**Kick-off: compact folding quadcopter with a tilting and panning camera**

A firm that hires out camera drones by the day wants 300 a year for three years. Its customers are mostly beginners, and each unit goes out again the next morning. We are a small drone workshop with two assemblers. Any moulding tool we buy must simply open and shut, with no moving sides, and must pay for itself within the three years. Aim for a works cost of 600 dollars without the handset.

What it must do:

- Hover for 0.24 h on one charge, drawing 180 W. The firm's chargers take 14.8 V packs.
- Weigh no more than 1.05 kg ready to fly.
- Fold, with its propellers on, into a case cavity of 290 x 220 x 105 mm.
- Open and fold by hand, without tools or loose pins. Each arm must hold itself at both ends, also against its motor.
- Take 28 N at any rotor of an open arm, upward and in the direction of opening. That is twice the peak thrust we expect.
- Aim the camera from 15° above the horizon to straight down, and 25° to either side.
- Keep the lens from being the first thing to hit in a nose-first bump.
- Fly in dry weather from 0 to 40 °C, off the firm's landing mat.
- Let a customer change the pack without tools. The power button must not be pressed by a flat object in the bag.
- Work with the firm's 2.4 GHz handsets and 5.8 GHz screens.
- Take a USB-C plug for service with the body closed. The plug's grip is 12.35 x 6.5 mm.
- Let the counter staff change a propeller with one spanner, and the depot change a broken arm without scrapping the body.

**Design reasoning**

**Fourteen minutes within 1.05 kilograms**

The hover sets the pack: 180 W x 0.24 h = 43.2 Wh, or 2.9 Ah at 14.8 V. Cells of 3 Ah hold 44.4 Wh, which leaves next to no landing reserve. With a fifth kept back it takes 43.2 / 0.8 = 54 Wh, so I take four cells of 3.7 Ah, which hold 54.8 Wh. Reckoned from a 3 Ah pack of 135 x 43 x 26 mm and 295 g, they measure 135 x 43 x 32 mm and weigh about 365 g, which the maker has to confirm. Longer cells would need a longer bay and hang more weight at the tail; thicker ones only need a taller battery cover. A 4 Ah pack would weigh about 30 g more, which the mass limit doesn't leave.

At the last fifth of the charge the flight board flies the aircraft back to its mat, and lands it if the customer doesn't. It counts down from what the pack's resting voltage shows at switch-on, since a customer may put a half-used pack back in.

At 1.05 kg each rotor lifts 2.6 N. With 129.5 mm propellers the ideal hover power is about 92 W in all. Camera, radios and fan take about 5 of the 180 W, so motors and blades together must reach at least 53%. With 4-inch propellers it is about 117 W, and they would need 67%, which I don't trust from parts this small. So the larger propellers stay. They have two folding blades each, which can be laid along the arms.

The motors are bought 2207 outrunners. A quarter of 180 W at an estimated 12,500 rpm is at most 0.034 N m, against 0.06 rated and 0.09 peak. Together they can draw 98 A. The battery connector carries 75 A a pole, and 150 A for 10 s, so the flight board limits the pack to 100 A for 10 s and 65 A after that.

**Getting four arms past each other**

The front arms are 103 mm long and fold back 112° about vertical pins. My first thought is to give the rear arms, 89 mm long, vertical pins too. It jams. If the rear arms fold first, their motors, whose shafts end 57.6 mm above the ground, strike the open front arms, whose undersides are at 51.5. If the front arms fold first, their legs sweep into the open rear arms.

So the rear pins lie almost flat, 15° forward and 14° up, and the rear arms swing 168° under and forward. The motors end up beside the hull. Thrust and landing loads then press an open rear arm against its stop. The price is an order: lift the aircraft, fold the rear arms, then the front ones.

**Hinges that hold without a lock**

A locking pin gets lost and a lever gets forgotten, so each hinge has a spring detent. Two face cams have two lobes each, 2.1 mm high. One turns with the pin, and the other slides in the barrel. They pass each other once, in mid-fold, and draw the arm to its stop over the last 36°. The spring gives 42 N at a stop. The lobes rise 0.05 mm a degree, or 2.86 mm a radian, so the cams hold 42 x 2.86 = 120 N mm without any friction, against the motor's 90. Friction should raise that to about 0.22 N m, which is an estimate to test.

The pin is hollow 7075 aluminium, 8 mm outside and 5 inside, because three phase wires have to pass through the fold, with an aerial lead as well in front. A PTFE sleeve of 4.4 mm bore protects them. At 28 N a front arm bends its pin with 2.9 N m. That makes 68 MPa in the full tube and roughly 150 where the wires' window cuts it, which 7075 bears easily, as it yields near 500. Two acetal bushes take the load.

Each pair of barrels stands on one bridge, so that the rolling moments of the two arms meet in the bridge and not in the thin shell.

**Tubes that can't be moulded, shells that can**

The arms are closed tubes at the root, with the wires turning into the pin inside them. A tool for that needs moving cores, which are ruled out. At 300 a year I print them in PA12 powder, and the bridges, the gimbal's carrier, yoke and camera case, and the battery case as well. The seats for pins and bushes are reamed. The highest arm stress I find is about 16 MPa, against about 45 for printed PA12, in the rear arm where its wire channel opens, 57 mm from the motor: 28 N x 57 mm on a section 15 mm wide and 11 deep.

The two large shells are different. Printed, I estimate them at about 50 dollars each. Moulded in PC-ABS, with the tools spread over 900 aircraft, they come to about 25. Both figures need confirming. Most walls are 1.5 mm with 0.7° of draft. Side openings run out to the seam or the belly, so that core and cavity can shut on each other at 3°; two round holes behind the camera are drilled. The hood under the camera would trap the core, so it becomes a printed chin, glued on. The sliding cams are moulded too, in acetal: there are 1,200 a year, and they run greased against aluminium. Whether their tool pays for itself over 3,600 cams needs a quote, set against machined ones.

**Aiming the camera**

Direct-drive gimbal motors would be smoother, but they need their own controller and cost more. I use two 6 g geared servos. One tilts a yoke, and the other sits in the camera head and pans it on the yoke. Yoke and head weigh about 28 g. If all of that hung 30 mm off the axis, it would need 0.008 N m, against 0.05 rated. At 30° of pan the head's rear corner still clears the cheek by about 5 mm. The carrier stands on four rubber dampers.

**Air, pack and wiring**

A sealed body would suit dust, but the motor board and the video transmitter need air at 40 °C. A 25 mm fan draws it in through the belly, past a finned sink and over the motor board, and out at the chin, belly and flanks.

The pack slides in from the tail on rails, under eight hooks, and two sprung latches hold it. Loading from below would take the belly that the fan needs. The plug floats 0.5 mm, so the rails carry the pack and the contacts don't. The two control aerials sit in the front legs, away from the battery.

Assembly runs upward from the hull: chin, fan, sink and motor board; then the two bridges with their arms, built and tried on the bench. The phase wires are soldered from above before the flight board covers them. Gimbal, upper shell, pack and propellers follow.

**Against the brief**

- Hover, 0.24 h at 180 W: open, still to be tested. The charge suffices on paper: it uses 43.2 of 54.8 Wh and leaves 11.6 Wh, a fifth, for the way back and the landing. But a thrust stand must first show the 53%, or other motors or blades are needed. No aircraft goes out to customers before the flight back to the mat has been tried.
- Mass: open, at the limit, to be weighed. I started from an estimate of 820 g. The drawn pieces add up to about 1,015 g: body 296, battery 426, arms 192, rotors 74, gimbal 28. That leaves 35 g. The wires take about 30 g of it (2 m of phase wire at 10 g a metre, and some 10 g of other leads), which leaves 5 g for the parts soldered to the boards. Those aren't reckoned yet, and must be added up before release. If the first aircraft weighs too much, the printed pieces must get lighter, since the pack can't.
- Folded size: met, at about 266 x 196 x 92 mm with the blades along the arms.
- Folding by hand: met, without tools or loose parts. Holding against the motor: met on paper, 0.12 against 0.09 N m.
- 28 N at a rotor: to be tested. Arms and pins have margin on paper, but the bridges and their screws need a load test.
- Camera range: met, 20° up to 90° down and 30° to each side. There is no roll axis, so the horizon tilts with the aircraft.
- Lens in a bump: met on paper, to be tried. Level, it lies 1.5 mm behind the cheeks. Between about 6° and 69° down (from about 3° when panned) it swings past them, by 3.5 mm at worst, and in a bump the soft dampers let it run on by about 2 mm. So each cheek carries a printed bumper, glued to its front and 7 mm deep, which leaves 7 - 3.5 - 2 = 1.5 mm. The bumpers sit near the cheeks' outer edges, to keep away from the picture; whether they still show at full pan has to be checked.
- 0 to 40 °C: to be tested, above all the motor board at full current. Cold cells give less than 54.8 Wh, so the maker's figure for 0 °C must be set against the 43.2. The vents make this a dry-weather aircraft.
- Pack without tools: met. Button: met, 0.5 mm below its ring.
- Charging: open. The 14.8 V suits the firm's chargers, but a lead from them to the pack's blade socket isn't in the model yet, and the firm has to name its plug.
- Radio bands: met by the bought 2.4 and 5.8 GHz units; pairing with the firm's sets is to be tested.
- USB-C: met, through a 13.2 x 7.4 mm window.
- Propeller: met, one M5 nut and an 8 mm spanner. Arm: met, but slow, since the body must be opened, the flight board taken off, the pair's six wires unsoldered, at the rear the battery plug's two leads as well, and its bridge lifted out.
- Cost: not costed, so the 600 dollars stay open until bought units, pieces and assembly hours are priced. Moulded shells, printing without tools and servos in the gimbal serve it.

The belly clears the ground by only 4 mm and has the fan's inlet in it, so the landing mat matters.

design.py (build123d, millimetres) builds the pieces and their assembly, and ends with product, the parts list, where each made piece names the folder of its shop programs. Its other words: bodies: what moves as one, the first standing still; joins: how the copies of a body hold; joints: a tree, each at 0 in the pose drawn; after: joints that move first; holds_by: the pair that keeps a setting, or hand, or load; lifted: off the floor for this move; stops: copies that meet at the end of a range; followers: pushed along until they touch; springs: their two ends; cables: drawn only; order: each copy with the way it comes from, and how far; show: about six seconds of the product at work; comes_out: pulls right out; limbs: a latch, tab or flap that bends as part of its piece; yearly: how many are made in a year; spec: the ratings, loads, sizes and flows of such a product; drives: what moves each axis; tools: tool points with their payload; balances: it walks, flies, swims or balances. Part 1 of 3:

FILE: design.py
"""Compact folding quadcopter with a tilting and panning camera. x to the right, y to the tail, z up."""
import functools
import math

from build123d import *


SIDES = (1, -1)
SUB = Mode.SUBTRACT

# ---- Rotors (x, y, height of the motor seat)
FRONT_ROTOR = (128, -90, 59)
REAR_ROTOR = (109, 90, 25)
MOTOR_D, MOTOR_CIRCLE = 27.9, 16  # motor seat of the 2207 class ("16 x 16"): four M3 on a 16 mm bolt circle
MOTOR_SQUARE = MOTOR_CIRCLE / math.sqrt(2)
BELL_FOOT, BELL_RING, BELL_TOP, SHAFT_TOP = 4.6, 12.4, 16.8, 32.6
SHAFT_D, PROP_SHAFT_D, NUT_H = 4, 5, 7.1  # propeller shaft: M5 x 0.8
COLLAR_D, COLLAR_T = 8, 1  # on the shaft, under the propeller
STATOR_D, STATOR_FOOT, STATOR_H, TEETH, MAGNETS = 22, 5.4, 7, 12, 14
MOTOR_BEARINGS = (2, 9.6)  # heights of the two 4 x 9 x 4 bearings
PROP_D, PROP_PITCH, HUB_H, HUB_PLATE, BLADE_PIVOT = 129.5, 76, 8.2, 1.7, 8
BLADE_ROWS = [(13, 6.5, 2.6, 0), (19, 11.5, 1.7, 0.1), (27, 15, 1.3, 0.5), (36, 15.5, 1.1, 1.1), (46, 13.5, 0.9, 1.8),
              (56, 10, 0.8, 2.4), (62, 6.5, 0.7, 2.7), (PROP_D / 2, 2.5, 0.6, 2.8)]  # radius, chord, thickness, rise
HUB_COLUMN_D, BLADE_ROOT_D = 8, 7.2
BLADE_FOLD = 180 - math.degrees(math.asin((HUB_COLUMN_D + BLADE_ROOT_D) / 2 / BLADE_PIVOT))  # until the root meets the column
PROP_ANGLES = (32, -20, -52, 62)

# ---- Body
WALL, DRAFT = 1.5, math.tan(math.radians(0.7))  # of the two mouldings
SHUT_OFF = math.tan(math.radians(3))  # of the notches and windows in which core and cavity shut on each other
INSIDE_R = WALL / 2  # where their walls meet
SHELL_GATE_W, GATE_RELIEF = 14, 0.7  # the upper shell's gate; the room for a gate's vestige where another piece comes near
PLAY = 0.3  # at each side of a printed piece that slides or drops in
NOSE, TAIL, SEAM, BELLY = -133, 71, 44.5, 4  # the cheeks stand ahead of the lens; the legs take a landing at 0.4 m/s before the belly touches
WIDE, WAIST = 46.5, 31
SHOULDER_END, WAIST_START = -35, -13
CHEEK_IN, CHEEK_TOP, DECK, FLANK_TOP = 25.7, 75.5, 84.5, 71.5
RECESS_BACK, RECESS_FLAT, RECESS_CORNER = -76, 15.5, 9
CHIN_FRONT, CHIN_HOLLOW, CHIN_TOP, CHIN_ROOT = -89, 2, 20, 30  # the chin juts into the recess, under the yoke; its front is a little hollow
CHIN_NOTCH = (6, 26)  # half width and top of the airway from the hull into the chin
# Tiers: height, y of the nose, half widths at the nose, the cheek and the shoulder, y of the cheek's widest place, half width of the waist
HULL_TIERS = [(6, -66, 28, 44.3, 44.5, -48, 25), (10.5, -82, 37, 45, 46, -60, 29), (16.5, -98, 42, 45.9, WIDE, -80, WAIST),
              (29.2, NOSE + 1.5, 43, 45.9, WIDE, -100, WAIST), (30.8, NOSE, 44, 46, WIDE, -100, WAIST), (SEAM, NOSE, 44.4, WIDE, WIDE, -100, WAIST)]
KEEL_TIERS = [(BELLY, 19.5), (5.2, 21.3), (8.7, 23), (11.5, 25), (14.1, 28.3), (18.5, 28.4)]  # height, half width
KEEL_FRONT, FLOOR, SIDE_FLOOR = RECESS_BACK - RECESS_CORNER - 2, BELLY + WALL, HULL_TIERS[0][0] + WALL
SHELL_TIERS = [(SEAM, NOSE, 44.4, WIDE, WIDE, -100, WAIST), (67.5, NOSE, 44.4, WIDE, WIDE, -100, WAIST),
               (74.2, NOSE, 44.4, WIDE, 44.6, -76, WAIST), (CHEEK_TOP, NOSE + 1.3, 43.2, 45.7, 43.9, -76, 30.6)]
BROW_TIERS = [(75, [(0, -75.5), (26, -83), (45, -66), (43.5, -36.5), (30.4, -14), (30.4, 2)]),
              (78.3, [(0, -68), (25, -59.5), (44.2, -53), (42, -36), (30.3, -14), (30.3, 2)]),
              (83.7, [(0, -64.5), (23.5, -50.5), (41.3, -41), (37.8, -31), (30.4, -16), (30, 2)]),
              (DECK, [(0, -63), (23, -49.3), (39.9, -40.2), (36.7, -31), (29.6, -16), (29.2, 2)])]
SEAM_GROOVE = 0.5
BUMPER, BUMPER_X = (7, 20, 7), 38  # width, height, depth; on the cheeks' fronts, ahead of the lens at any tilt
CHIN_SLITS, CHIN_SLIT_W, CHIN_SLIT_PITCH, CHIN_PATCH = 7, 1, 3, (18, 8.5, 14)  # patch: width, height, middle
VENT_D, VENT_Z = 2, 68  # the barometer's vent, in the recess's right corner
GUIDE_AT, GUIDE_SIZE, GUIDE_L, GUIDE_TURN, GUIDE_SLOPE = (-4.6, -63.7, 80.8), (6.4, 2.2), 6, -25, 54
LAMP = (3.2, 1.6, 1.1)  # a 1206 LED

# ---- Arm hinges: z runs along the pin, from the face of the arm's eye outward
PIN_D, PIN_BORE, PIN_FLATS, PIN_HEAD_D, PIN_HEAD_FLATS, PIN_HEAD_H = 8, 5, 7, 11, 9, 2
PIN_SEAT, PIN_END, PIN_LEAD = 12, -32.5, 0.7
WINDOW_W, WINDOW_FROM, WINDOW_TO, WINDOW_R = 4.6, 2.5, 10.9, 1.8
SLEEVE_D, SLEEVE_BORE, SLEEVE_PROUD = 5.1, 4.4, 0.8  # a PTFE sleeve lines the pin, and stands proud of the window's edge and of the mouth
EYE_H = PIN_SEAT + PIN_HEAD_H
BUSH_D, BUSH_BORE, BUSH_L, BUSH_FLANGE_D, BUSH_FLANGE = 10, 8.1, 5.5, 14, 1
BARREL_D, BARREL_L, SKIRT_BORE = 18.4, 12, 14.6
BARREL_END = -BUSH_FLANGE - BARREL_L
FRONT_HINGE_X, FRONT_SWEEP, FRONT_EYE, FRONT_FOLD = 37, -28, 50.5, 112
REAR_HINGE_X, REAR_SWEEP, REAR_AXIS_Z, REAR_CROSS, REAR_FOLD = 45, 44, 26, 6, 168
REAR_SKEW, REAR_RISE = -15, 14  # a rear pin points forward and up by these angles, so that the folded motor lies beside the hull, level with the belly
# Detent: two greased face cams, each with two helical lobes. One turns with the pin; the other slides in the barrel on two lugs.
# Their lobes pass each other once, in the middle of the fold, so an arm is held open or folded and nowhere else.
CAM_D, CAM_FLOOR, CAM_PLAY, SLIDER_FLOOR, SLIDER_BORE, SLIDER_DRAFT = 14, 2, 0.1, 1.8, 8.2, 1
KEY_R, KEY_W, KEY_PLAY = 9, 3, 0.2  # the sliding cam's lugs
CAM_LEAD = 0.05  # mm a degree: 27 degrees of slope at the mean radius, far from locking even when dry
CAM_DRAW, PRELOAD = 36, 6  # degrees over which the cams draw an arm to its stop, and by which the stop holds them short of their valleys
CAM_RAMP = CAM_DRAW + PRELOAD
LOBE_H, CAM_LIFT = CAM_LEAD * CAM_RAMP, CAM_LEAD * PRELOAD
SLIDER_CREST = 10  # half the angle of a lobe's flat top
FRONT_CREST, REAR_CREST = (fold / 2 - CAM_DRAW - SLIDER_CREST for fold in (FRONT_FOLD, REAR_FOLD))
CLIP_GROOVE_D, CLIP_T, CLIP_SEAT = 7, 0.9, -30.6
CAM_FACE = CLIP_SEAT + CLIP_T + CAM_FLOOR
SLIDER_FACE = CAM_FACE + LOBE_H + CAM_LIFT
PIN_FLAT_START, SKIRT_END = CAM_FACE + LOBE_H + 1.4, CLIP_SEAT + CLIP_T + 0.5
# 42 N at a stop and 60 N on the crests: an arm leaves its stop at 0.22 N m and passes the crest at 0.31, against a motor's 0.09
SPRING_D, SPRING_WIRE, SPRING_COILS, SPRING_FREE = 11.3, 1.3, 2.5, 13.7  # ends closed and ground
SPRING_SEAT, SPRING_FOOT = BARREL_END - BUSH_FLANGE, SLIDER_FACE + SLIDER_FLOOR
SPRING_FITTED = SPRING_SEAT - SPRING_FOOT
FRONT_L = (FRONT_ROTOR[0] - FRONT_HINGE_X) / math.cos(math.radians(FRONT_SWEEP))
REAR_L = (REAR_ROTOR[0] - REAR_HINGE_X) / math.cos(math.radians(REAR_SWEEP))
FRONT_HINGE_Y = FRONT_ROTOR[1] - FRONT_L * math.sin(math.radians(FRONT_SWEEP))
REAR_HINGE_Y = REAR_ROTOR[1] - REAR_L * math.sin(math.radians(REAR_SWEEP))
POCKET = [(27.7, -51), (33, -57), (50, -57), (50, -12), (31.6, -12), (27.7, -24)]  # the room in which a front arm's root swings
SHOULDER_TOP, POCKET_TOP = FRONT_EYE - BUSH_FLANGE, FRONT_EYE + EYE_H + 0.6
BEAM_Y, BEAM_TOP, EAR_Z, EAR_SCREW = (-50.5, -42.6), 62, 38, (31.5, -26)  # the front bridge
CROSS_Y, CROSS_T, CROSS_Z, FOOT_T, FOOT_SCREWS = (19.6, 52.5), 1.8, (13, 28.5), 3, [(14, 23.7), (19.5, 48.4)]  # the rear bridge
BRIDGE_SIDE_T = 4.6  # the rear bridge's sides, which carry the barrels
KNUCKLE_Y, KNUCKLE_Z, KNUCKLE_HALF = 32.4, 21.4, 10.3  # where a rear barrel passes through the hull
WEB_TOP, WEB_UNDER = 5, 7.6  # the faces of a rear arm that meet its stops, from the pin

# ---- Arms; s runs from the hinge to the motor
EYE_D, PAD_D, PAD_H, SEAT_FLOOR = 17.4, 32, 9, 3
ROOT_HALF, BEAM_HALF = 7, 8.5
FRONT_UNDER, REAR_UNDER = 51.5, 16.5
FRONT_ROWS = [(0, ROOT_HALF, FRONT_UNDER, 62.4), (16, ROOT_HALF, FRONT_UNDER, 61.8), (38, ROOT_HALF, FRONT_UNDER, 61), (47, BEAM_HALF, FRONT_UNDER, 62.4),
              (FRONT_L - 10, BEAM_HALF, FRONT_UNDER, 62.8)]  # s, half width, underside, top
REAR_KNEE, REAR_DEPTH = 26, 10  # the root's top slopes down from the pin to this place
REAR_ROWS = [(0, ROOT_HALF, REAR_AXIS_Z - WEB_UNDER, REAR_AXIS_Z + REAR_DEPTH / 2), (12, ROOT_HALF, 14.5, 28.9), (REAR_KNEE, ROOT_HALF, 15.5, REAR_UNDER + REAR_DEPTH),
             (38, 8, REAR_UNDER, 27.2), (REAR_L - 10, 8, REAR_UNDER, 28.8)]
TIP, TIP_HALF = 20.2, 6.5  # the outer edge of a leg, from the motor's axis
LEG_ROWS = [(0, 14.6, 17, 1.2), (1, 13.2, 18.3, 2.4), (4, 12.2, 19.2, 3.4), (25, 11.4, 19.9, 5), (42, 10.8, TIP, 6), (47, 10, TIP, 6.3),
            (49.5, 8.4, TIP, 6.4), (51, 6, TIP - 0.1, 6.4)]  # height, inner and outer edge, half width
FOOT_ROWS = [(0, 16, 19, 1.5), (1.5, 13, 20, 2.8), (8, 5, TIP, 3.6), (17, 3, TIP - 0.1, 4.2)]
SLOT_W, SLOT_FLOOR, SLOT_FOOT, COAX_Z = 5.6, 15.4, 25, 54
ANTENNA = (1, 4.6, 25)
COAX_WAY = 3.5  # under a front motor, from the antenna's slot to the wire channel; it passes the coax's U.FL plug
CHANNEL_HALF, CHANNEL_H, CHANNEL_FLOOR, CHANNEL_START, CHANNEL_END = 4.8, 7.6, 2, 14, 21  # starts from the hinge, ends from the motor
OPENING_L, COVER_HALF, COVER_T, COVER_SCREW_T, COVER_BOSS = 36, 5.65, 1.2, -2.5, 2.7  # the channel is open only at its outer end, so the root is a closed tube
COVER_AT = CHANNEL_END + OPENING_L / 2

# ---- Gimbal; its origin is where the two axes cross
GIMBAL = (0, -112, 59.1)
YOKE_OUT, YOKE_IN, YOKE_HALF, YOKE_EYE_D = 24.2, 19.2, 5, 13
YOKE_KNEE, YOKE_TOP, YOKE_UNDER, YOKE_FLAT_IN, YOKE_FLAT_OUT = -11, -21, -26.5, 13, 17.3
BOSS_D, BOSS_UNDER = 15, -29.5
HEAD_HALF, HEAD_FRONT, HEAD_SPLIT, HEAD_BACK, HEAD_UNDER, HEAD_TOP, HEAD_WALL = 11.6, -12, -7.5, 21, -12.8, 19, 1.2
LENS_Z, LENS_D, SNOUT_D, SNOUT_ROOT_D, SNOUT_L, LENS_STOP_D = 8.2, 12, 14.4, 17.6, 7.5, 10.2  # lens: M12 x 0.5
SENSOR_SIZE, SENSOR_Y, SENSOR_HOLE = 16, -1.5, 6.3
SERVO_L, SERVO_W, SERVO_H, SERVO_SHAFT, SERVO_TOWER = 20, 8, 13.5, 4, 3
LUG_L, LUG_T, LUG_DROP, LUG_HOLE = 3.6, 1, 4.5, 2
HORN_D, HORN_H, HORN_ARM, HORN_W, HORN_SUNK = 6.4, 3.5, 6, 3.4, 1.6
TILT_CASE = YOKE_OUT - HORN_SUNK + HORN_H + SERVO_TOWER  # x of the tilt servo's top face
PAN_CASE = YOKE_TOP - HORN_SUNK + HORN_H + SERVO_TOWER
TILT_RANGE, PAN_RANGE = (-20, 90), (-30, 30)
TILT_SLOT_R = 5.2  # where the tilt axis passes a cheek
CARRIER_Z, CARRIER_T, CARRIER_IN = 37.2, 2, 28.6
DAMPERS, DAMPER_GAP, DAMPER_NECK, SHELF_T = [(38.8, -112), (34, -73)], 6, 3.6, 1.5
STUB_SEAT_D, STUB_D, STUB_HEAD_D, STUB_HEAD_H, STUB_GROOVE_D, IDLE_BEARING = 4, 3, 7, 1.2, 2.3, 29.6
IDLE_SEAT_D = 6.95  # a reamed press fit for the 683 bearing
STUB_SHOULDER = IDLE_BEARING - YOKE_IN
STUB_L = STUB_SHOULDER + 5.2
CASE_SCREW, CASE_SCREW_Y, SENSOR_SOCKET_Z, LUG_BOSS_H = (7.6, -7.4), -3.5, 3, 4.6
LEAD_HOLE_D, LEAD_HOLE_Z, LEAD_WAY_Z, LEAD_LOOP = 7, 0, 67, (28.5, -19)  # the camera's leads: a hole that passes their plugs, out of the head, into the body, the loop's lowest point

# ---- Battery
BAY_HALF, BAY_FRONT, BAY_FLOOR, TONGUE_END = 25.2, -40, SEAM + WALL, 2
BAY_WALL, FLANK_IN, HOOKS, HOOK_L = 1.3, 29.1, (-30, 8, 35, 61), 10
PACK_LEAD = 1.5  # the chamfer on the pack's nose and on the hooks that it passes
BAY_WINDOW = (21, -33, 7)  # half width, front, back: the flight board's plugs are reached through it
CELLS = (43, 135, 32)
CASE_HALF, CASE_WALL, CASE_UNDER, RAIL_HALF, RAIL_H = 23.4, 1.2, BAY_FLOOR + 0.2, 24.9, 2
HOOK_UNDER = CASE_UNDER + RAIL_H + PLAY
LID_UNDER, LID_TOP, LID_CROWN, TONGUE_HALF, PACK_END = FLANK_TOP + PLAY, 91.4, 0.8, 24.8, 101
# The cover leaves the cells room to swell by a tenth
LID_ROWS = [(TONGUE_END + PLAY, 30.6, 29.4, LID_TOP), (24, 30.8, 29.4, LID_TOP - 0.6), (TAIL, WAIST, 29.6, 87), (98, WAIST, 29, 84.6), (PACK_END, 29.5, 27.5, 84)]  # y, half widths below and above, top
HEEL_ROWS = [(TAIL + PLAY, WAIST, 23), (98, WAIST, 24), (PACK_END, 29.5, 27)]  # y, half width, underside
BUTTON_Y, BUTTON_D, RING_D, RING_H, BUTTON_SUNK, BUTTON_TRAVEL, BUTTON_FLANGE = -8, 13, 18, 0.9, 0.5, 0.25, 0.8
CHEVRON = ((8, -36), (19.5, -15), 2, 0.9)  # from, to, width, height
LATCH_Z, LATCH_H, LATCH_T, LATCH_ROOT, LATCH_CATCH, LATCH_BARB, LATCH_OPEN, LATCH_NOTCH = 28.5, 8, 2.4, 97, 68.7, 0.9, 2.7, (23.2, 27.3)
LATCH_RIBS, LATCH_PAD = (84.5, 87, 89.5), 2  # the finger pads stand proud, behind the folded front legs
PLUG_Z, PLUG_W, PLUG_H, PLUG_SCREWS, PLUG_SEAT, PLUG_EAR = 35, 29, 9, 18.3, 63, 1.6
PLUG_BLADES, PLUG_PITCH, PLUG_NOSE, PLUG_FLOAT, PLUG_LEAD = 10, 2.5, (12.8, 2.6), 0.5, 0.8  # blade battery connector, five blades a pole; its nose's half sizes
PLUG_POLES = PLUG_BLADES / 2 * PLUG_PITCH
GUARD_Y, GUARD_SCREWS, GUARD_Z = (74, 90.5), (17.6, 80), PLUG_Z + PLUG_H / 2
KEY_BOARD, KEY_BOARD_T, KEY_SCREW_X, KEY_Z, KEY_LEAD = (26, 18), 1, 10, 86, (5, 7)
SWITCH_SIZE, SWITCH_H, PLUNGER_H = (6.5, 6), 1.6, 2  # Panasonic EVQ-Q2
CELL_PAD = (30, 24, 1)  # foam between the cells and the key board's screws

# ---- Electronics and fixings
STACK_Y, STACK_SQUARE = -13.5, 30.5  # board stack: M3 on a 30.5 mm square
PHASE_PAD_X, PHASE_PAD_Y, SUPPLY_PAD, SIGNAL_SOCKET = 22.2, (8.4, 22, 27.8), (5, 26.8), (-4.5, -28)  # on the motor board
PHASE_HOLE, SUPPLY_HOLE = 2.3, 4.6
SOCKETS = {"motors": (-4.5, -16.5), "video": (5.5, -16.5), "tilt": (19.5, -7), "pan": (19.5, 0), "camera": (19.5, 7),
           "navigation": (-19.5, -4), "lamp": (0.5, 16.6), "fan": (7, 16.5), "receiver": (-7, 16.5)}  # on the flight board
USB_Y, USB_Z, USB_W, USB_H = 6.5, 1.65, 13.2, 7.4  # the USB-C socket on the flight board's left edge; the window passes a plug's 12.35 x 6.5 grip
MOTOR_BOARD, MOTOR_BOARD_T, MOTOR_BOARD_Z, SPACER_H, STANDOFF_THREAD = (50, 64), 2, 15, 10, 6  # the flight board clears the 8 x 10 capacitors by 1.3 at their tallest
FLIGHT_BOARD, BOARD_T, GROMMET_HOLE, GROMMET_LIP = (52, 40), 1.6, 4, 1.8
FLIGHT_BOARD_Z = MOTOR_BOARD_Z + MOTOR_BOARD_T + SPACER_H + GROMMET_LIP
USB_AT = (STACK_Y + USB_Y, FLIGHT_BOARD_Z + BOARD_T + USB_Z)  # y, z
SINK_Y, SINK_Z, SINK_W, SINK_L, SINK_BASE, SINK_SCREW_X = -61, 25.5, 43, 22, 3, 18.5
FINS, FIN_T, FIN_PITCH, FIN_H = 7, 1, 3.1, 6
FAN_W, FAN_H, FAN_Z, FAN_SQUARE, FAN_INLET = 25, 7, 10.5, 20, 22  # under the sink; holes on a 20 mm square
FAN_SCREWS = [(side * FAN_SQUARE / 2, SINK_Y + side * FAN_SQUARE / 2) for side in SIDES]
VENT_W, VENT_PITCH, BELLY_VENTS, GILLS, GILL_W, GILL_H = 2.2, 3.8, (-14, 6), (6, 14), 5, 5
VIDEO, VIDEO_SCREW_X, THERMAL_PAD_T = (31, 21), 12.6, 0.5
RECEIVER_Z, RECEIVER, TAPE_T = 53.5, (21, 13), 1  # on the front of the front bridge's beam
NAV_Y, NAV_Z, NAV_SCREW_X = -52, 71, 11.5
WHIP_AT, WHIP_D, WHIP_L = (24.4, 57.5, 9.5), 4, 28
NOSE_SCREWS, BAY_SCREWS, BAY_BOSS_Z = [(39.5, -88), (39.5, -62)], [(20, CROSS_Y[0]), (14, CROSS_Y[1])], SEAM - 1.2
WELL_D, WELL_WALL, WELL_FLOOR = 4.6, 1.3, 2
M2_CLEAR, M2_INSERT, M3_CLEAR, M3_INSERT, TAP_CLEAR, TAP_PILOT = 2.4, 3, 3.4, 4, 2, 1.3
M2_BOSS, M3_BOSS, INSERT_SEAT = 6, 7.6, 4.3


# ---------------------------------------------------------------- Features
def block(x, y, z, mode=Mode.ADD):
    """A box between two values on each axis."""
    (x0, x1), (y0, y1), (z0, z1) = sorted(x), sorted(y), sorted(z)
    add(Solid.make_box(x1 - x0, y1 - y0, z1 - z0, Plane((x0, y0, z0))), mode=mode)


def peg(d, start, end, mode=Mode.ADD, axis="z"):
    """A cylinder along an axis; with SUB, a hole."""
    way = Vector(*(axis == a for a in "xyz"))
    add(Solid.make_cylinder(d / 2, abs(end - start), Plane(way * min(start, end), z_dir=way)), mode=mode)


def polygon(points, radius=0):
    """A flat face through points in space, its corners rounded."""
    face = Face(Wire.make_polygon(points))
    return face.fillet_2d(radius, face.vertices()) if radius else face


def turned(profile, mode=Mode.ADD):
    """A profile of (radius, z) turned about z."""
    add(Solid.revolve(polygon([(r, 0, z) for r, z in profile]), 360, Axis.Z), mode=mode)


def prism(points, z, mode=Mode.ADD, radius=0):
    """An outline in plan between two heights."""
    add(Solid.extrude(polygon([(x, y, z[0]) for x, y in points], radius), (0, 0, z[1] - z[0])), mode=mode)


def inset(points, by):
    """An anticlockwise outline with each side moved inward."""
    moved = []
    for a, b, c in zip(points[-1:] + points[:-1], points, points[1:] + points[:1]):
        u, v = (Vector(b) - Vector(a)).normalized(), (Vector(c) - Vector(b)).normalized()
        moved.append((Vector(b) + Vector(-u.Y - v.Y, u.X + v.X) * (by / (1 + u.dot(v)))))
    return [(p.X, p.Y) for p in moved]


def lean(z):
    """How far the taper has set a wall of the body back at this height."""
    return abs(z - SEAM) * DRAFT


def both(half):
    """A whole outline from its right half."""
    return half + [(-x, y) for x, y in reversed(half) if x]


def handed(points, side):
    return [(side * x, y) for x, y in points]


def paired(points):
    return [(side * x, *rest) for x, *rest in points for side in SIDES]


def square(size, y=0):
    return [(i * size / 2, y + j * size / 2) for i in SIDES for j in SIDES]


def faceted(outlines, radius):
    """A solid through outlines in space. Facets are flat where their corners allow, and ruled elsewhere."""
    loft = Solid.make_loft([polygon(points, radius).outer_wire() for points in outlines], ruled=True)
    faces = [Face(face.outer_wire()) if face.geom_type != GeomType.PLANE and face.is_planar else face for face in loft.faces()]
    return Solid(Shell(faces)).fix()


def tiered(tiers, radius=0):
    """Through outlines in plan, each at its height."""
    return faceted([[(x, y, z) for x, y in points] for z, points in tiers], radius)


def drafted(points, tip, root, mode=Mode.ADD, radius=0, taper=DRAFT):
    """An outline that has its size at the tip, and grows by the taper toward the root."""
    if sum(a[0] * b[1] - a[1] * b[0] for a, b in zip(points, points[1:] + points[:1])) < 0:
        points = points[::-1]
    add(tiered(sorted([(tip, points), (root, inset(points, -abs(root - tip) * taper))]), radius), mode=mode)


def rib(x, y, tip, root, mode=Mode.ADD, taper=DRAFT):
    drafted([(x[0], y[0]), (x[1], y[0]), (x[1], y[1]), (x[0], y[1])], tip, root, mode, taper=taper)


def round_notch(x, y, z, radius, mouth):
    """A notch through a side wall: round about (y, z), and opening all round toward its mouth."""
    way, slant = math.copysign(1, mouth - z), math.atan(SHUT_OFF)
    rim = [(y + end * radius * math.cos(slant), z - way * radius * math.sin(slant)) for end in SIDES]
    half = radius / math.cos(slant) + abs(mouth - z) * SHUT_OFF
    with BuildPart() as notch:
        with BuildSketch(Plane.YZ):
            with BuildLine():
                ThreePointArc(rim[0], (y, z - way * radius), rim[1])
                Polyline(rim[1], (y - half, mouth), (y + half, mouth), rim[0])
            make_face()
        extrude(amount=WIDE, both=True)
        rib(x, (y - half, y + half), z - way * (radius + 1), mouth, Mode.INTERSECT, SHUT_OFF)
    return notch.part


def tab(x, y, half, tip, root):
    """Closes the mouth of a notch, whose flanks its edges follow."""
    def outline(run):
        (left, right), thick, wide = sorted(x), run * DRAFT, half + run * SHUT_OFF
        return [(left - thick, y - wide), (right + thick, y - wide), (right + thick, y + wide), (left - thick, y + wide)]
    add(tiered([(z, outline(abs(z - tip))) for z in sorted((tip, root))]))


def cone(d, tip, root, mode=Mode.ADD):
    """A tapered boss or well along z."""
    turned([(0, tip), (d / 2, tip), (d / 2 + abs(root - tip) * DRAFT, root), (0, root)], mode)


def eased(part, where):
    """Gives the inside radius to the sharp edges whose middles are there."""
    solid = part.solid()

    def sharp(edge):
        normals = [face.normal_at(edge @ 0.5) for face in solid.faces() if edge in face.edges()]
        return normals[0].get_angle(normals[-1]) > 46
    return solid.fillet(INSIDE_R, [edge for edge in solid.edges() if where(edge @ 0.5) and sharp(edge)])


def ringed(rows, radius=0):
    """Through outlines of (x, z), each at its y."""
    return faceted([[(x, y, z) for x, z in points] for y, points in rows], radius)


def plan(tier, wall=0):
    z, nose, nose_x, cheek_x, shoulder_x, cheek_y, waist = tier
    return inset(both([(nose_x, nose), (cheek_x, cheek_y), (shoulder_x, SHOULDER_END), (waist, WAIST_START), (waist, TAIL)]), wall + lean(z))


def recess_plan(back, wall=0):
    return inset(both([(CHEEK_IN + 9, NOSE - 8), (CHEEK_IN, NOSE + 1), (CHEEK_IN, back - RECESS_CORNER), (RECESS_FLAT, back)]), -wall)


# ---------------------------------------------------------------- Frames
def front_frame(side):
    """A front arm's own frame: x along the arm, z as in the product."""
    return Pos(side * FRONT_HINGE_X, FRONT_HINGE_Y) * Rot(Z=90 + side * (FRONT_SWEEP - 90))


def rear_frame(side):
    return Pos(side * REAR_HINGE_X, REAR_HINGE_Y) * Rot(Z=90 + side * (REAR_SWEEP - 90))


def rear_eye(side):
    """The rear hinge in its arm's frame: z along the pin, x toward the motor."""
    skew, rise = math.radians(REAR_SKEW - REAR_SWEEP), math.radians(REAR_RISE)
    way = Vector(math.cos(skew) * math.cos(rise), side * math.sin(skew) * math.cos(rise), math.sin(rise))
    return Location(Plane(Vector(0, 0, REAR_AXIS_Z) - way * REAR_CROSS, x_dir=(-math.sin(skew), side * math.cos(skew), 0), z_dir=way))


ARM_FRAMES = [front_frame(1), front_frame(-1), rear_frame(1), rear_frame(-1)]
ARM_HANDS, FOLD_SENSE = (1, -1, 1, -1), (1, -1, -1, 1)
HINGES = [front_frame(s) * Pos(Z=FRONT_EYE) for s in SIDES] + [rear_frame(s) * rear_eye(s) for s in SIDES]
FOLDS = (FRONT_FOLD, FRONT_FOLD, REAR_FOLD, REAR_FOLD)
SLIDERS = [hinge * Rot(Z=90 + sense * fold / 2) for hinge, sense, fold in zip(HINGES, FOLD_SENSE, FOLDS)]  # x along the sliding cam's lugs and lobes
MOTORS = [front_frame(s) * Pos(FRONT_L, 0, FRONT_ROTOR[2]) for s in SIDES] + [rear_frame(s) * Pos(REAR_L, 0, REAR_ROTOR[2]) for s in SIDES]
ROTORS = [Pos(motor.position) * Rot(Z=angle) for motor, angle in zip(MOTORS, PROP_ANGLES)]
SPIN = (-1, 1, 1, -1)  # 1 is anticlockwise from above; diagonal rotors turn alike
TILT_SERVO = Pos(GIMBAL) * Location(Plane((TILT_CASE, 0, 0), x_dir=(0, 0, -1), z_dir=(-1, 0, 0)))
PAN_SERVO = Pos(GIMBAL) * Location(Plane((0, 0, PAN_CASE), x_dir=(0, 1, 0), z_dir=(0, 0, -1)))
LEAD_WAY = Pos(0, RECESS_BACK + lean(LEAD_WAY_Z), LEAD_WAY_Z)
GUIDE = Pos(GUIDE_AT) * Rot(Z=GUIDE_TURN)
VENT = Plane(((CHEEK_IN + RECESS_FLAT) / 2, RECESS_BACK - RECESS_CORNER / 2, VENT_Z), z_dir=(RECESS_CORNER, CHEEK_IN - RECESS_FLAT, 0))
CHEEK_FLAT = (SEAM + SEAM_GROOVE, SHELL_TIERS[1][0])  # heights between which a cheek's front is one flat, drafted face
BUMPERS = [Location(Plane((side * BUMPER_X, NOSE + lean(CHEEK_FLAT[1]) / 2, sum(CHEEK_FLAT) / 2), x_dir=(1, 0, 0), z_dir=(0, CHEEK_FLAT[0] - CHEEK_FLAT[1], lean(CHEEK_FLAT[1])))) for side in SIDES]


# ---------------------------------------------------------------- Skins
@functools.cache
def recess(wall=0):
    """The camera's bay between the cheeks."""
    return tiered([(z, recess_plan(RECESS_BACK, wall + lean(z))) for z in (-2, SEAM, DECK + 5)], 2 + wall)


def on_recess(point, wall):
    return recess(wall).shell().distance_to(point) < 0.01


@functools.cache
def hull_skin(wall=0):
    """The outside of the hull or, with a wall, the room in it."""
    tiers = [(t[0] + wall * (t[0] < SEAM), plan(t, wall)) for t in HULL_TIERS]
    keel = [(z, inset(both([(x, KEEL_FRONT), (x, TAIL - 0.5)]), wall + lean(z))) for z, x in KEEL_TIERS]
    if wall:
        tiers[-3:-1] = [(HULL_TIERS[-2][0] + wall / 3, tiers[-2][1])]
        keel = [(FLOOR, keel[1][1])] + [(z + wall / 2, points) for z, points in keel[3:]]
    else:
        tiers[-1:] = [(SEAM - SEAM_GROOVE, tiers[-1][1]), (SEAM, plan(HULL_TIERS[-1], SEAM_GROOVE))]
    if wall == WALL:  # the room's corners are rounded, but for the blunt folds under the shoulders
        body = eased(tiered(tiers), lambda p: p.Z < SEAM - 1 and not RECESS_BACK < p.Y < SHOULDER_END - 10)
    else:
        body = tiered(tiers, 2.3 - wall)
    with BuildPart() as skin:
        add([body, tiered(keel, 2.3 - wall)])
        add(recess(wall), mode=SUB)
    return eased(skin.part, lambda p: p.Z < FLOOR + 0.1 or p.Z < SEAM - 1 and on_recess(p, wall)) if wall == WALL else skin.part


def bay():
    """The battery's room in the upper shell."""
    with BuildPart() as room:
        drafted(both([(BAY_HALF, BAY_FRONT), (BAY_HALF, TONGUE_END), (FLANK_IN, TONGUE_END), (FLANK_IN, TAIL - 3), (BAY_HALF, TAIL - 3), (BAY_HALF, TAIL + 2)]), BAY_FLOOR, DECK + 1)
    return eased(room.part, lambda p: p.Z < BAY_FLOOR + 0.1 or p.Z < DECK and (p.Y < BAY_FRONT or abs(p.X) > FLANK_IN))


@functools.cache
def shell_skin(wall=0):
    """The outside of the upper shell or, with a wall, the room in it."""
    tiers = [(t[0] - wall, plan(t, wall)) for t in SHELL_TIERS]
    brow = [(z - wall, inset(both(half), wall + lean(z))) for z, half in BROW_TIERS]
    if not wall:
        tiers[:1] = [(SEAM, plan(SHELL_TIERS[0], SEAM_GROOVE)), (SEAM + SEAM_GROOVE, tiers[0][1])]
    body, crown = tiered(tiers, 2.3 - wall), tiered(brow)
    with BuildPart() as skin:
        if wall == WALL:  # the room's corners are rounded: round the ceiling, along the recess, and last where the deck meets the bay
            body = eased(body, lambda p: p.Z > tiers[-1][0] - 0.1) - recess(wall)
            add([eased(body, lambda p: p.Z > SEAM - 1 and on_recess(p, wall)), crown - recess(wall + 1)])
        else:
            add([body, crown])
            add(recess(wall), mode=SUB)
        if wall:
            inner = wall * BAY_WALL / WALL
            rib((-BAY_HALF - inner, BAY_HALF + inner), (BAY_FRONT - wall, TAIL), SEAM - 2, DECK + 1, SUB)
            rib((-WIDE, WIDE), (WAIST_START + 3 - wall, TAIL + 1), SEAM - 2, DECK + 1, SUB)
        else:
            rib((-WIDE, WIDE), (TONGUE_END - 0.5, TAIL + 1), FLANK_TOP, DECK + 1, SUB)
            add(bay(), mode=SUB)
    return eased(skin.part, lambda p: p.Z > DECK - wall - 0.1 and p.Y < WAIST_START - 4 and abs(p.X) < FLANK_IN) if wall == WALL else skin.part


def lid_section(below, above, top, wall=0):
    """Across the battery's top cover: upright skirts, bevelled edges and a low crown."""
    under = LID_UNDER - wall
    return inset(both([(below, under - wall), (above, top - LID_CROWN - 1.4), (above - 1.6, top - LID_CROWN), (8, top)]), wall)


@functools.cache
def lid_skin(wall=0):
    rows = [(y + wall * ((k == 0) - (k == len(LID_ROWS) - 1)), lid_section(*row, wall)) for k, (y, *row) in enumerate(LID_ROWS)]
    tongue = lid_section(TONGUE_HALF, TONGUE_HALF, LID_TOP, wall)
    nose = lid_section(TONGUE_HALF - PACK_LEAD, TONGUE_HALF - PACK_LEAD, LID_TOP, wall)
    with BuildPart() as skin:
        add([ringed(rows), ringed([(BAY_FRONT + PLAY + wall, nose), (BAY_FRONT + PLAY + PACK_LEAD + wall, tongue), (TONGUE_END + PLAY + wall, tongue)])])
    return skin.part


@functools.cache
def heel_skin(wall=0):
    """The battery's rear end, which closes the tail."""
    return ringed([(y + wall * ((k == 0) - (k == len(HEEL_ROWS) - 1)), inset(both([(half - 3, under), (half, under + 3), (half, LID_UNDER + 2 * wall)]), wall))
                   for k, (y, half, under) in enumerate(HEEL_ROWS)])


def head_skin(wall=0):
    """The camera case: a tall box with bevelled front edges and a sloping back."""
    def face(bevel, top=HEAD_TOP):
        return inset(both([(HEAD_HALF, HEAD_UNDER), (HEAD_HALF, top)]), bevel + wall)
    return ringed([(HEAD_FRONT + wall, face(2 - wall / 2)), (HEAD_FRONT + 2.4 + wall / 2, face(0)), (14, face(0)), (HEAD_BACK - wall, face(0, HEAD_TOP - 6))], 2.4 - wall)


def arm_skin(rows, length, seat, limb):
    """Beam, motor pad and leg or foot of an arm, solid."""
    def section(s, half, under, top):
        corners = both([(half - 0.7, under), (half, under + 0.7), (half, top - 1.4), (half - 1.6, top)])
        return Wire.make_polygon([(s, t, z) for t, z in corners])

    def level(z, inner, outer, half):
        return polygon([(length + s, t, z) for s, t in ((inner, -half), (outer, -half), (outer, half), (inner, half))], min(0.9, half / 2)).outer_wire()

    with BuildPart() as skin:
        add(Solid.make_loft([section(*row) for row in rows], ruled=True))
        with BuildSketch(Plane.XY.offset(seat - PAD_H)):
            with Locations((length, 0)):
                Circle(PAD_D / 2)
                Polygon((11, -11.4), (TIP, -TIP_HALF), (TIP, TIP_HALF), (11, 11.4), align=None)
                Polygon((-23, -rows[-1][1] + 1), (-11, -11.4), (-11, 11.4), (-23, rows[-1][1] - 1), align=None)
        extrude(amount=PAD_H)
        add(Solid.make_loft([level(*row) for row in limb], ruled=True))
        with Locations((length, 0)):
            peg(MOTOR_D + 2.4, seat, seat + 6, SUB)
    return skin.part


# ---------------------------------------------------------------- Body
def double_d(d, flats, start, end, mode=Mode.ADD):
    """A round with two flats, which face +y and -y."""
    add(Solid.make_cylinder(d / 2, abs(end - start), Plane.XY.offset(min(start, end))) & Solid.make_box(2 * d, flats, 200, Plane((-d, -flats / 2, -100))), mode=mode)


def seat(d, start, end, lead=0.3, mode=SUB):
    """A hole along z, with a lead-in at its start."""
    way = math.copysign(lead, end - start)
    turned([(0, start), (d / 2 + lead, start), (d / 2, start + way), (d / 2, end), (0, end)], mode)


def rear_stop(side):
    """The fairing over a rear knuckle, in the hinge's frame: the arm meets its rear edge when open, its front edge when folded."""
    with BuildPart() as fairing:
        turned([(0, -18), (19, -18), (15.5, 6), (14.5, 7), (0, 7)])
        block((-25, 25), (-25 * side, side), (-20, 10), SUB)
        peg(EYE_D + 1.2, -BUSH_FLANGE, 10, SUB)
        block((0, 25), (-25 * side, WEB_TOP * side), (-BUSH_FLANGE, 10), SUB)
        with Locations(Rot(Z=-side * REAR_FOLD)):
            block((0, 25), (25 * side, -WEB_UNDER * side), (-BUSH_FLANGE, 10), SUB)
    return fairing.part


SHELF = CARRIER_Z - DAMPER_GAP
SCREW_WELLS = paired([(*NOSE_SCREWS[0], SEAM), (*NOSE_SCREWS[1], EAR_Z), (*EAR_SCREW, EAR_Z)])  # x, y, top of the boss
DAMPER_WELL_D, LOCATOR_Y = 5.8, (-99, -76)


def floor_boss(d, top, floor=FLOOR):
    """Stands on a floor of the hull, with a rounded root."""
    with BuildPart() as boss:
        cone(d, top, 0)
        peg(d + 2 * WALL, 0, floor - 0.02)
        fillet(boss.edges().filter_by(GeomType.CIRCLE).group_by(Axis.Z)[1].sort_by(SortBy.RADIUS)[0], INSIDE_R)
    return boss.part


def sink_web(side):
    """Ties a boss of the heat sink to the hull's side, with a rounded root on the floor beside the keel."""
    with BuildPart() as web:
        rib((side * SINK_SCREW_X, side * (WIDE + 1)), (SINK_Y - 0.6, SINK_Y + 0.6), SINK_Z - WALL, 0)
        block((side * SINK_SCREW_X, side * (WIDE + 1)), (SINK_Y - 2, SINK_Y + 2), (0, SIDE_FLOOR - 0.03))
        block((side * (SINK_SCREW_X + 1), side * WIDE), (NOSE, TAIL), (0, SEAM), Mode.INTERSECT)
    return eased(web.part, lambda p: abs(p.Z - SIDE_FLOOR) < 0.1 and abs(p.Y - SINK_Y) < 1)


def hull_posts():
    """Bosses and ribs that stand in the hull."""
    with BuildPart() as posts:
        for places, d, top in ((square(STACK_SQUARE, STACK_Y), M3_BOSS, MOTOR_BOARD_Z), (paired(FOOT_SCREWS), M3_BOSS, CROSS_Z[0]),
                               (paired([(SINK_SCREW_X, SINK_Y)]), M2_BOSS, SINK_Z), (FAN_SCREWS, M2_BOSS, FAN_Z)):
            with Locations(*places):
                add(floor_boss(d, top))
        with Locations(WHIP_AT[:2]):
            cone(WHIP_D + 2.8, WHIP_AT[2] + 11, 0)
        with Locations((0, SINK_Y)):
            add(floor_boss(FAN_INLET + 2 * WALL, FAN_Z))  # the fan's duct
        for x, y, top in SCREW_WELLS:
            with Locations((x, y)):
                add(floor_boss(WELL_D + 2 * WELL_WALL, top + 2 * (top == SEAM), SIDE_FLOOR))
            rib((x, math.copysign(WIDE + 1, x)), (y - 1.2, y + 1.2), min(top, SEAM - 3), 0)
        for x, y, top in paired([(*DAMPERS[0], SHELF), (*DAMPERS[1], SHELF - 3), *((x, y, CROSS_Z[0] - 1) for x, y in FOOT_SCREWS)]):
            rib((x, math.copysign(WIDE + 1, x)), (y - 0.6, y + 0.6), top - 0.5, 0)
        for side in SIDES:
            add(sink_web(side))
            for y in (1.5, 62.5):  # frames
                rib((side * (WAIST - 4), side * WIDE), (y - 0.5, y + 0.5), SEAM - 1, 0)
            for y in LOCATOR_Y:
                rib((side * (WIDE - 4.2), side * (WIDE + 1)), (y - 0.5, y + 0.5), SEAM + 2, 0)
            rib((side * 35 - 0.5, side * 35 + 0.5), (NOSE - 1, NOSE + 4.2), SEAM + 2, 0)
    return posts.part


def hull_wells(more=0):
    """What is cored from below: wells for the screws and the dampers' tails, and the airway into the chin."""
    with BuildPart() as wells:
        for x, y, top in SCREW_WELLS:
            with Locations((x, y)):
                cone(WELL_D + 2 * more, top - WELL_FLOOR + more, -1)
        with Locations(*paired(DAMPERS)):
            cone(DAMPER_WELL_D + 2 * more, SHELF - SHELF_T + more, -1)
        rib((-CHIN_NOTCH[0], CHIN_NOTCH[0]), (RECESS_BACK - 1, RECESS_BACK + WALL + 0.35), CHIN_NOTCH[1], -1, taper=SHUT_OFF)
    return wells.part


def belly_vents():
    """The fan's inlet, and the outlets under the motor board."""
    with BuildPart() as vents:
        with Locations((0, SINK_Y)):
            cone(FAN_INLET, FLOOR, FAN_Z + 0.5)
        fillet(vents.edges().sort_by(Axis.Z)[0], INSIDE_R)
        with BuildSketch(Plane.XY.offset(BELLY - 1)):
            for k in range(-2, 3):
                with Locations((k * VENT_PITCH, SINK_Y)):
                    SlotOverall(2 * math.sqrt((FAN_INLET / 2) ** 2 - (k * VENT_PITCH) ** 2) - 2.4, VENT_W, rotation=90)
            with Locations(*[(0, y) for y in BELLY_VENTS]), GridLocations(VENT_PITCH, 0, 5, 1):
                SlotOverall(14, VENT_W, rotation=90)
        extrude(amount=FLOOR - BELLY + 1.5)
    return vents.part


def hull_notches():
    """Open to the seam: for the rear barrels, the battery's plug and its latches, the USB socket, and the air from the boards."""
    with BuildPart() as notches:
        for side in SIDES:
            add(round_notch((side * (WAIST - 6), side * (WAIST + 1)), KNUCKLE_Y, KNUCKLE_Z, KNUCKLE_HALF, SEAM + 1))
            rib([side * x for x in LATCH_NOTCH], (TAIL - 3, TAIL + 2), LATCH_Z - 0.5, SEAM + 1, taper=SHUT_OFF)
            for y in GILLS:
                rib((side * (WAIST - 3), side * (WAIST + 1)), (y - GILL_W / 2, y + GILL_W / 2), SEAM - GILL_H, SEAM + 1, taper=SHUT_OFF)
        rib((-WAIST - 3, 3 - WAIST), (USB_AT[0] - USB_W / 2, USB_AT[0] + USB_W / 2), USB_AT[1] - USB_H / 2, SEAM + 1, taper=SHUT_OFF)
        room = PLUG_FLOAT + PLAY
        rib((-PLUG_W / 2 - room, PLUG_W / 2 + room), (TAIL - 3, TAIL + 2), PLUG_Z - PLUG_H / 2 - room, SEAM + 1, taper=SHUT_OFF)
    return notches.part


def chin_skin(wall=0):
    """The keel, run on into the recess and roofed by a slope."""
    half, roof = CHEEK_IN - 0.1, CHIN_ROOT + 2
    section = inset(both([*((x - lean(z), z) for z, x in KEEL_TIERS if x < half), (half, 12.4), (half, roof)]), wall)
    ahead = [(0, CHIN_FRONT), (CHIN_TOP - wall / 2, CHIN_FRONT), (roof + 2 - wall / 2, RECESS_BACK + 4 * (RECESS_BACK - CHIN_FRONT) / (CHIN_ROOT - CHIN_TOP))]
    with BuildPart() as skin:
        add(ringed([(y, section) for y in (CHIN_FRONT - CHIN_HOLLOW + wall, RECESS_BACK + 2 + wall)]))
        add(tiered([(z, recess_plan(back, wall + 0.4)) for z, back in ahead], 2 + wall), mode=SUB)
    return skin.part


def make_chin():  # a piece of its own, since the hull's core could not leave it
    """A hood with slanted air slits."""
    flare = (CHIN_NOTCH[1] - FLOOR) * SHUT_OFF
    half = CHIN_NOTCH[0] + flare - PLAY
    with BuildPart() as chin:
        add(chin_skin())
        add(chin_skin(WALL), mode=SUB)
        add(recess(), mode=Mode.INTERSECT)
        block((-half, half), (RECESS_BACK - 1, RECESS_BACK + WALL + flare), (BELLY, FLOOR))  # tongue that locates it in the airway
        with BuildSketch(Plane.XZ.offset(-CHIN_FRONT - WALL - 0.7)):
            with Locations((0, CHIN_PATCH[2])):
                with GridLocations(CHIN_SLIT_PITCH, 0, CHIN_SLITS, 1):
                    Rectangle(16, CHIN_SLIT_W, rotation=46)
                RectangleRounded(*CHIN_PATCH[:2], 2, mode=Mode.INTERSECT)
        extrude(amount=WALL + 2, mode=SUB)
    return chin.part


@functools.cache
def make_hull():
    with BuildPart() as room:
        add(hull_skin(WALL))
        with Locations(*paired(DAMPERS)):  # the dampers' posts; the tall rear ones have rounded roots
            cone(DAMPER_WELL_D + 2 * WELL_WALL, SHELF, 0, SUB)
        add(eased(room.part, lambda p: p.Z < SHELF - 1 and math.dist((abs(p.X), p.Y), DAMPERS[1]) < DAMPER_WELL_D), mode=Mode.REPLACE)
        add(hull_posts(), mode=SUB)
    with BuildPart() as holes:
        for places, d, top in ((square(STACK_SQUARE, STACK_Y), M3_INSERT, MOTOR_BOARD_Z), (paired(FOOT_SCREWS), M3_INSERT, CROSS_Z[0]),
                               (paired([(SINK_SCREW_X, SINK_Y)]), M2_INSERT, SINK_Z), (FAN_SCREWS, M2_INSERT, FAN_Z)):
            with Locations(*places):  # an insert's seat, cored on down to the floor
                low, step = d / 2 - INSERT_SEAT * DRAFT, top - INSERT_SEAT
                turned([(0, top), (d / 2 + 0.3, top), (d / 2, top - 0.3), (low, step), (low - 0.2, step), (low - 0.2 - (step - FLOOR) * DRAFT, FLOOR), (0, FLOOR)])
        for x, y, top in SCREW_WELLS:
            with Locations((x, y)):
                peg(M2_CLEAR, top - WELL_FLOOR - 1, top + 0.5)
        with Locations(*paired(DAMPERS)):
            peg(DAMPER_NECK, SHELF - SHELF_T - 1, SHELF + 0.5)
        with Locations(WHIP_AT):
            cone(WHIP_D + 0.1, 0, 12)
    with BuildPart() as hull:
        add(hull_skin())
        add(room.part, mode=SUB)
        for side in SIDES:
            tab((side * (CHEEK_IN + 0.2), side * (CHEEK_IN + WALL - 0.2)), GIMBAL[1], TILT_SLOT_R, GIMBAL[2] - 5.5, SEAM - 0.1)  # closes the slot under the tilt axis
            for y in LOCATOR_Y:  # tabs that locate the upper shell
                block((side * (WIDE - 4.1), side * (WIDE - WALL - 0.25)), (y - 0.45, y + 0.45), (SEAM - 1, SEAM + 2))
            block((side * 35 - 0.45, side * 35 + 0.45), (NOSE + WALL + 0.15, NOSE + 4.1), (SEAM - 1, SEAM + 2))
        for cut in (holes.part, hull_wells(), hull_notches(), belly_vents()):
            add(cut, mode=SUB)
    return hull.part


def hook(side, y):
    """Holds the battery's rail down."""
    tip, back, half = CASE_HALF + PLAY, BAY_HALF + (BAY_WALL - 0.1 if y < TONGUE_END else WALL), HOOK_L / 2
    outline = [(tip, y + PACK_LEAD - half), (tip, y + half - PACK_LEAD), (tip + PACK_LEAD, y + half), (back, y + half), (back, y - half), (tip + PACK_LEAD, y - half)]
    drafted(handed(outline, side), HOOK_UNDER + WALL, BAY_FLOOR - 0.5)


def hook_windows():
    """Under each hook, so that the core can form it."""
    with BuildPart() as windows:
        for side in SIDES:
            for y in HOOKS:
                rib((side * (CASE_HALF + PLAY - 0.2), side * (BAY_HALF + 0.1)), (y - HOOK_L / 2 - 0.2, y + HOOK_L / 2 + 0.2), HOOK_UNDER, SEAM - 2, taper=SHUT_OFF)
    return windows.part


def shell_notches():
    """Open to the seam: for the front arms, and for the tilt axis behind the yoke's arms."""
    with BuildPart() as notches:
        for side in SIDES:
            drafted(handed(inset(POCKET, 0.8), side), POCKET_TOP, SEAM - 1, taper=SHUT_OFF)
            add(round_notch((side * (CHEEK_IN - 0.5), side * (CHEEK_IN + WALL + 0.7)), *GIMBAL[1:], TILT_SLOT_R, SEAM - 1))
    return notches.part


def guide_plan(play=0):
    return both([(GUIDE_SIZE[0] / 2 + play, -GUIDE_SIZE[1] / 2 - play), (GUIDE_SIZE[0] / 2 + play, GUIDE_SIZE[1] / 2 + play)])


def countersink(face, way=-1):
    """For an M2 screw, through a thin wall."""
    turned([(0, face), (2.35, face), (M2_CLEAR / 2, face + way * 1.15), (M2_CLEAR / 2, face + way * 3), (0, face + way * 3)], SUB)

@functools.cache
def shell_moulding():
    with BuildPart() as slit:  # cores the waist out beside the bay
        rib((BAY_HALF + BAY_WALL + 0.3, WAIST - BAY_WALL - 0.6), (WAIST_START - 2, TONGUE_END - WALL - 0.5), FLANK_TOP + 1, SEAM - 1)
    slit = eased(slit.part, lambda p: p.Z > SEAM and p.Y > WAIST_START)
    with BuildPart() as room:
        add([shell_skin(WALL), slit, slit.mirror(Plane.YZ)])
        for side in SIDES:
            for x, y in NOSE_SCREWS:
                rib((side * x, side * (WIDE + 1)), (y - 0.8, y + 0.8), SEAM + 3, DECK, SUB)
        rib((-WIDE, WIDE), (WAIST_START - 4, TAIL), FLANK_TOP + 1, DECK, SUB)
        with Locations(*paired(NOSE_SCREWS)):
            cone(M2_BOSS, SEAM - 2, DECK, SUB)
        with Locations(*paired([(NAV_SCREW_X, NAV_Y)])):
            cone(3.8, NAV_Z + 1.2, DECK, SUB)
    with BuildPart() as shell:
        add(shell_skin())
        add(room.part, mode=SUB)
        for y in CROSS_Y:  # cross ribs under the bay's floor
            block((-CASE_HALF + 1, CASE_HALF - 1), (y - 0.6, y + 0.6), (BAY_BOSS_Z, SEAM + 0.5))
        with Locations(*paired(BAY_SCREWS)):
            peg(M2_BOSS, BAY_BOSS_Z, SEAM + 0.5)
            countersink(BAY_FLOOR)
        for side in SIDES:
            for y in HOOKS:
                hook(side, y)
        half, front, back = BAY_WINDOW
        prism(both([(half, front), (half, back)]), (SEAM - 1, BAY_FLOOR + 0.5), SUB, 3)
        add(hook_windows(), mode=SUB)
        add(shell_notches(), mode=SUB)
        tab((0.15 - WAIST, WALL - 0.15 - WAIST), USB_AT[0], USB_W / 2, USB_AT[1] + USB_H / 2, SEAM + SEAM_GROOVE)  # closes the notch over the USB socket
        with Locations(*paired(NOSE_SCREWS)):
            seat(M2_INSERT, SEAM, SEAM + 5)
            cone(M2_INSERT - 0.6, CHEEK_TOP - 2.5, SEAM + 4, SUB)
        with Locations(*paired([(NAV_SCREW_X, NAV_Y)])):
            seat(TAP_PILOT, NAV_Z + 1.2, NAV_Z + 9, 0.2)
        with Locations(GUIDE):
            drafted(guide_plan(), 3, -GUIDE_L, SUB, 0.9, SHUT_OFF)
    return shell.part


def make_upper_shell():
    with BuildPart() as shell:
        add(shell_moulding())
        with Locations(LEAD_WAY * Rot(X=-90)):
            peg(LEAD_HOLE_D, -1, WALL + 1, SUB)  # for the camera's leads
        with Locations(VENT):
            peg(VENT_D, -1, WALL + 1.5, SUB)
    return shell.part


def make_light_guide():
    with BuildPart() as guide:
        drafted(guide_plan(-0.1), 3, -GUIDE_L, radius=0.8, taper=SHUT_OFF)
        split(bisect_by=Plane.XY.rotated((GUIDE_SLOPE, 0, 0)), keep=Keep.BOTTOM)
    return guide.part


def make_bumper():
    """Stands on a cheek's front, and meets a wall before the lens does."""
    width, height, depth = BUMPER
    with BuildPart() as bumper:
        prism(oblong(-width / 2, width / 2, height / 2), (0, depth), radius=2)
        chamfer(bumper.faces().sort_by(Axis.Z)[-1].edges(), 1)
    return bumper.part


def barrel_bores(sliders):
    """The bushes' seats, the skirts' bores, and the keyways in which the sliding cams' lugs run."""
    half = KEY_W / 2 + KEY_PLAY
    keyway = both([(half + 0.5, SKIRT_END - 1), (half + 0.5, SKIRT_END), (half, SKIRT_END + 1), (half, SPRING_FOOT + LOBE_H + 1)])
    with Locations(*sliders):
        seat(BUSH_D, -BUSH_FLANGE, BARREL_END - 1)
        seat(SKIRT_BORE, SKIRT_END, BARREL_END)
        add(Solid.extrude(polygon([(-KEY_R - PLAY, y, z) for y, z in keyway]), (2 * (KEY_R + PLAY), 0, 0)), mode=SUB)


def shoulder(side):
    """The hollow deck under a front arm's root."""
    with BuildPart() as room:
        prism(plan(HULL_TIERS[-1], WALL + 0.4), (SEAM - 2, SHOULDER_TOP - 2))
        prism(handed(inset(POCKET, WALL + 0.2), side), (0, DECK), Mode.INTERSECT)
    with BuildPart() as deck:
        prism(plan(HULL_TIERS[-1], 0.2), (SEAM + 0.1, SHOULDER_TOP), radius=2)
        prism(handed(inset(POCKET, 0.2), side), (0, DECK), Mode.INTERSECT)
        add(room.part, mode=SUB)
    return deck.part


def front_stops(side):
    """A buttress that the open arm meets, tied to the beam, and a fence that the folded arm meets just before its motor pad meets the flank."""
    with BuildPart() as stops:
        with Locations(front_frame(side)):
            block((-12, 16), (-side * ROOT_HALF, -side * 25), (SEAM + 0.1, BEAM_TOP))
            peg(EYE_D + 1.2, SHOULDER_TOP, DECK, SUB)
        with Locations(front_frame(side) * Rot(Z=side * FRONT_FOLD)):
            block((10, 20), (side * ROOT_HALF, side * (ROOT_HALF + 5)), (SEAM + 0.1, FRONT_UNDER + 7))
        prism(plan(HULL_TIERS[-1], 0.2), (SEAM, DECK), Mode.INTERSECT, 2)
        prism(handed(inset(POCKET, 0.2), side), (0, DECK), Mode.INTERSECT)
        rib((side * (WIDE - WALL - 0.2), side * 50), (NOSE, POCKET[1][1]), SEAM, DECK, SUB, SHUT_OFF)  # clears the slanted edge of the shell's notch
    return stops.part


def make_front_bridge():
    """Both front barrels with their shoulders and stops, on one arched beam that balances the arms' moments."""
    inner, foot, (ear_x, ear_y) = POCKET[0][0], FRONT_EYE + BARREL_END, NOSE_SCREWS[1]
    arch = [(15, SEAM), (inner - 1, foot - 1), (inner + 3, foot - 1), (inner + 3, SHOULDER_TOP), (inner, SHOULDER_TOP), (inner, BEAM_TOP)]
    with BuildPart() as bridge:
        with BuildSketch(Plane.XZ.offset(-BEAM_Y[1])):
            Polygon(*both(arch), align=None)
        extrude(amount=BEAM_Y[1] - BEAM_Y[0])
        with Locations(*[(x, 0, (SEAM + BEAM_TOP) / 2) for x in (-16.5, 16.5)]):
            peg(8, *BEAM_Y, SUB, "y")  # lightening holes
        block((-10.5, 10.5), (BEAM_Y[0] + 2, BEAM_Y[1]), (SEAM + 3, BEAM_TOP - 3), SUB)  # and a pocket between them
        with Locations(*SLIDERS[:2]):
            peg(BARREL_D, SKIRT_END, SEAM + 0.1 - FRONT_EYE)
            prism(oblong(-KEY_R - 1.7, KEY_R + 1.7, KEY_W / 2 + 1.9), (SKIRT_END, BARREL_END - 2), radius=1)  # ribs that close the keyways
        for side in SIDES:
            block((side * FRONT_HINGE_X, side * 50), (FRONT_HINGE_Y - 3.8, FRONT_HINGE_Y + 3.8), (0, FRONT_EYE + BARREL_END), SUB)  # the skirt is open toward the hull's wall
            block((side * (WIDE - WALL - 0.8), side * 50), (NOSE, TAIL), (0, DECK), SUB)
            prism(handed([(ear_x - 3.2, ear_y - 3.2), (ear_x + 3.2, ear_y - 3.2), (ear_x + 4, -46), (ear_x - 7, -46)], side), (EAR_Z, SEAM), radius=2)
            prism(handed([(29, -41), (39, -36), (EAR_SCREW[0] + 3.4, EAR_SCREW[1] + 3.2), (EAR_SCREW[0] - 3.4, EAR_SCREW[1] + 3.2)], side), (EAR_Z, SHOULDER_TOP - 1), radius=2)
            add(shoulder(side))
            with Locations(front_frame(side)):
                peg(BUSH_FLANGE_D + 2.4, SEAM - 1, SHOULDER_TOP)
            add(front_stops(side))
            screen = [(inner - 1.2, BEAM_Y[1]), (inner - 1.2, -51.5), (32.5, -58), (44, -58), (44, -56.7), (33, -56.7), (inner + 0.3, -50.8), (inner + 0.3, BEAM_Y[1])]
            prism(handed(screen, side), (SEAM + 0.1, POCKET_TOP))  # shuts the pocket off from the nose
            block((side * (WIDE - WALL - 0.8), side * 50), (NOSE, TAIL), (0, SEAM + 0.1), SUB)
        barrel_bores(SLIDERS[:2])
        with Locations(*paired([NOSE_SCREWS[1]])):
            peg(M2_CLEAR, EAR_Z, SEAM, SUB)
        with Locations(*paired([EAR_SCREW])):
            seat(M2_INSERT, EAR_Z, EAR_Z + 5.5)
    return bridge.part
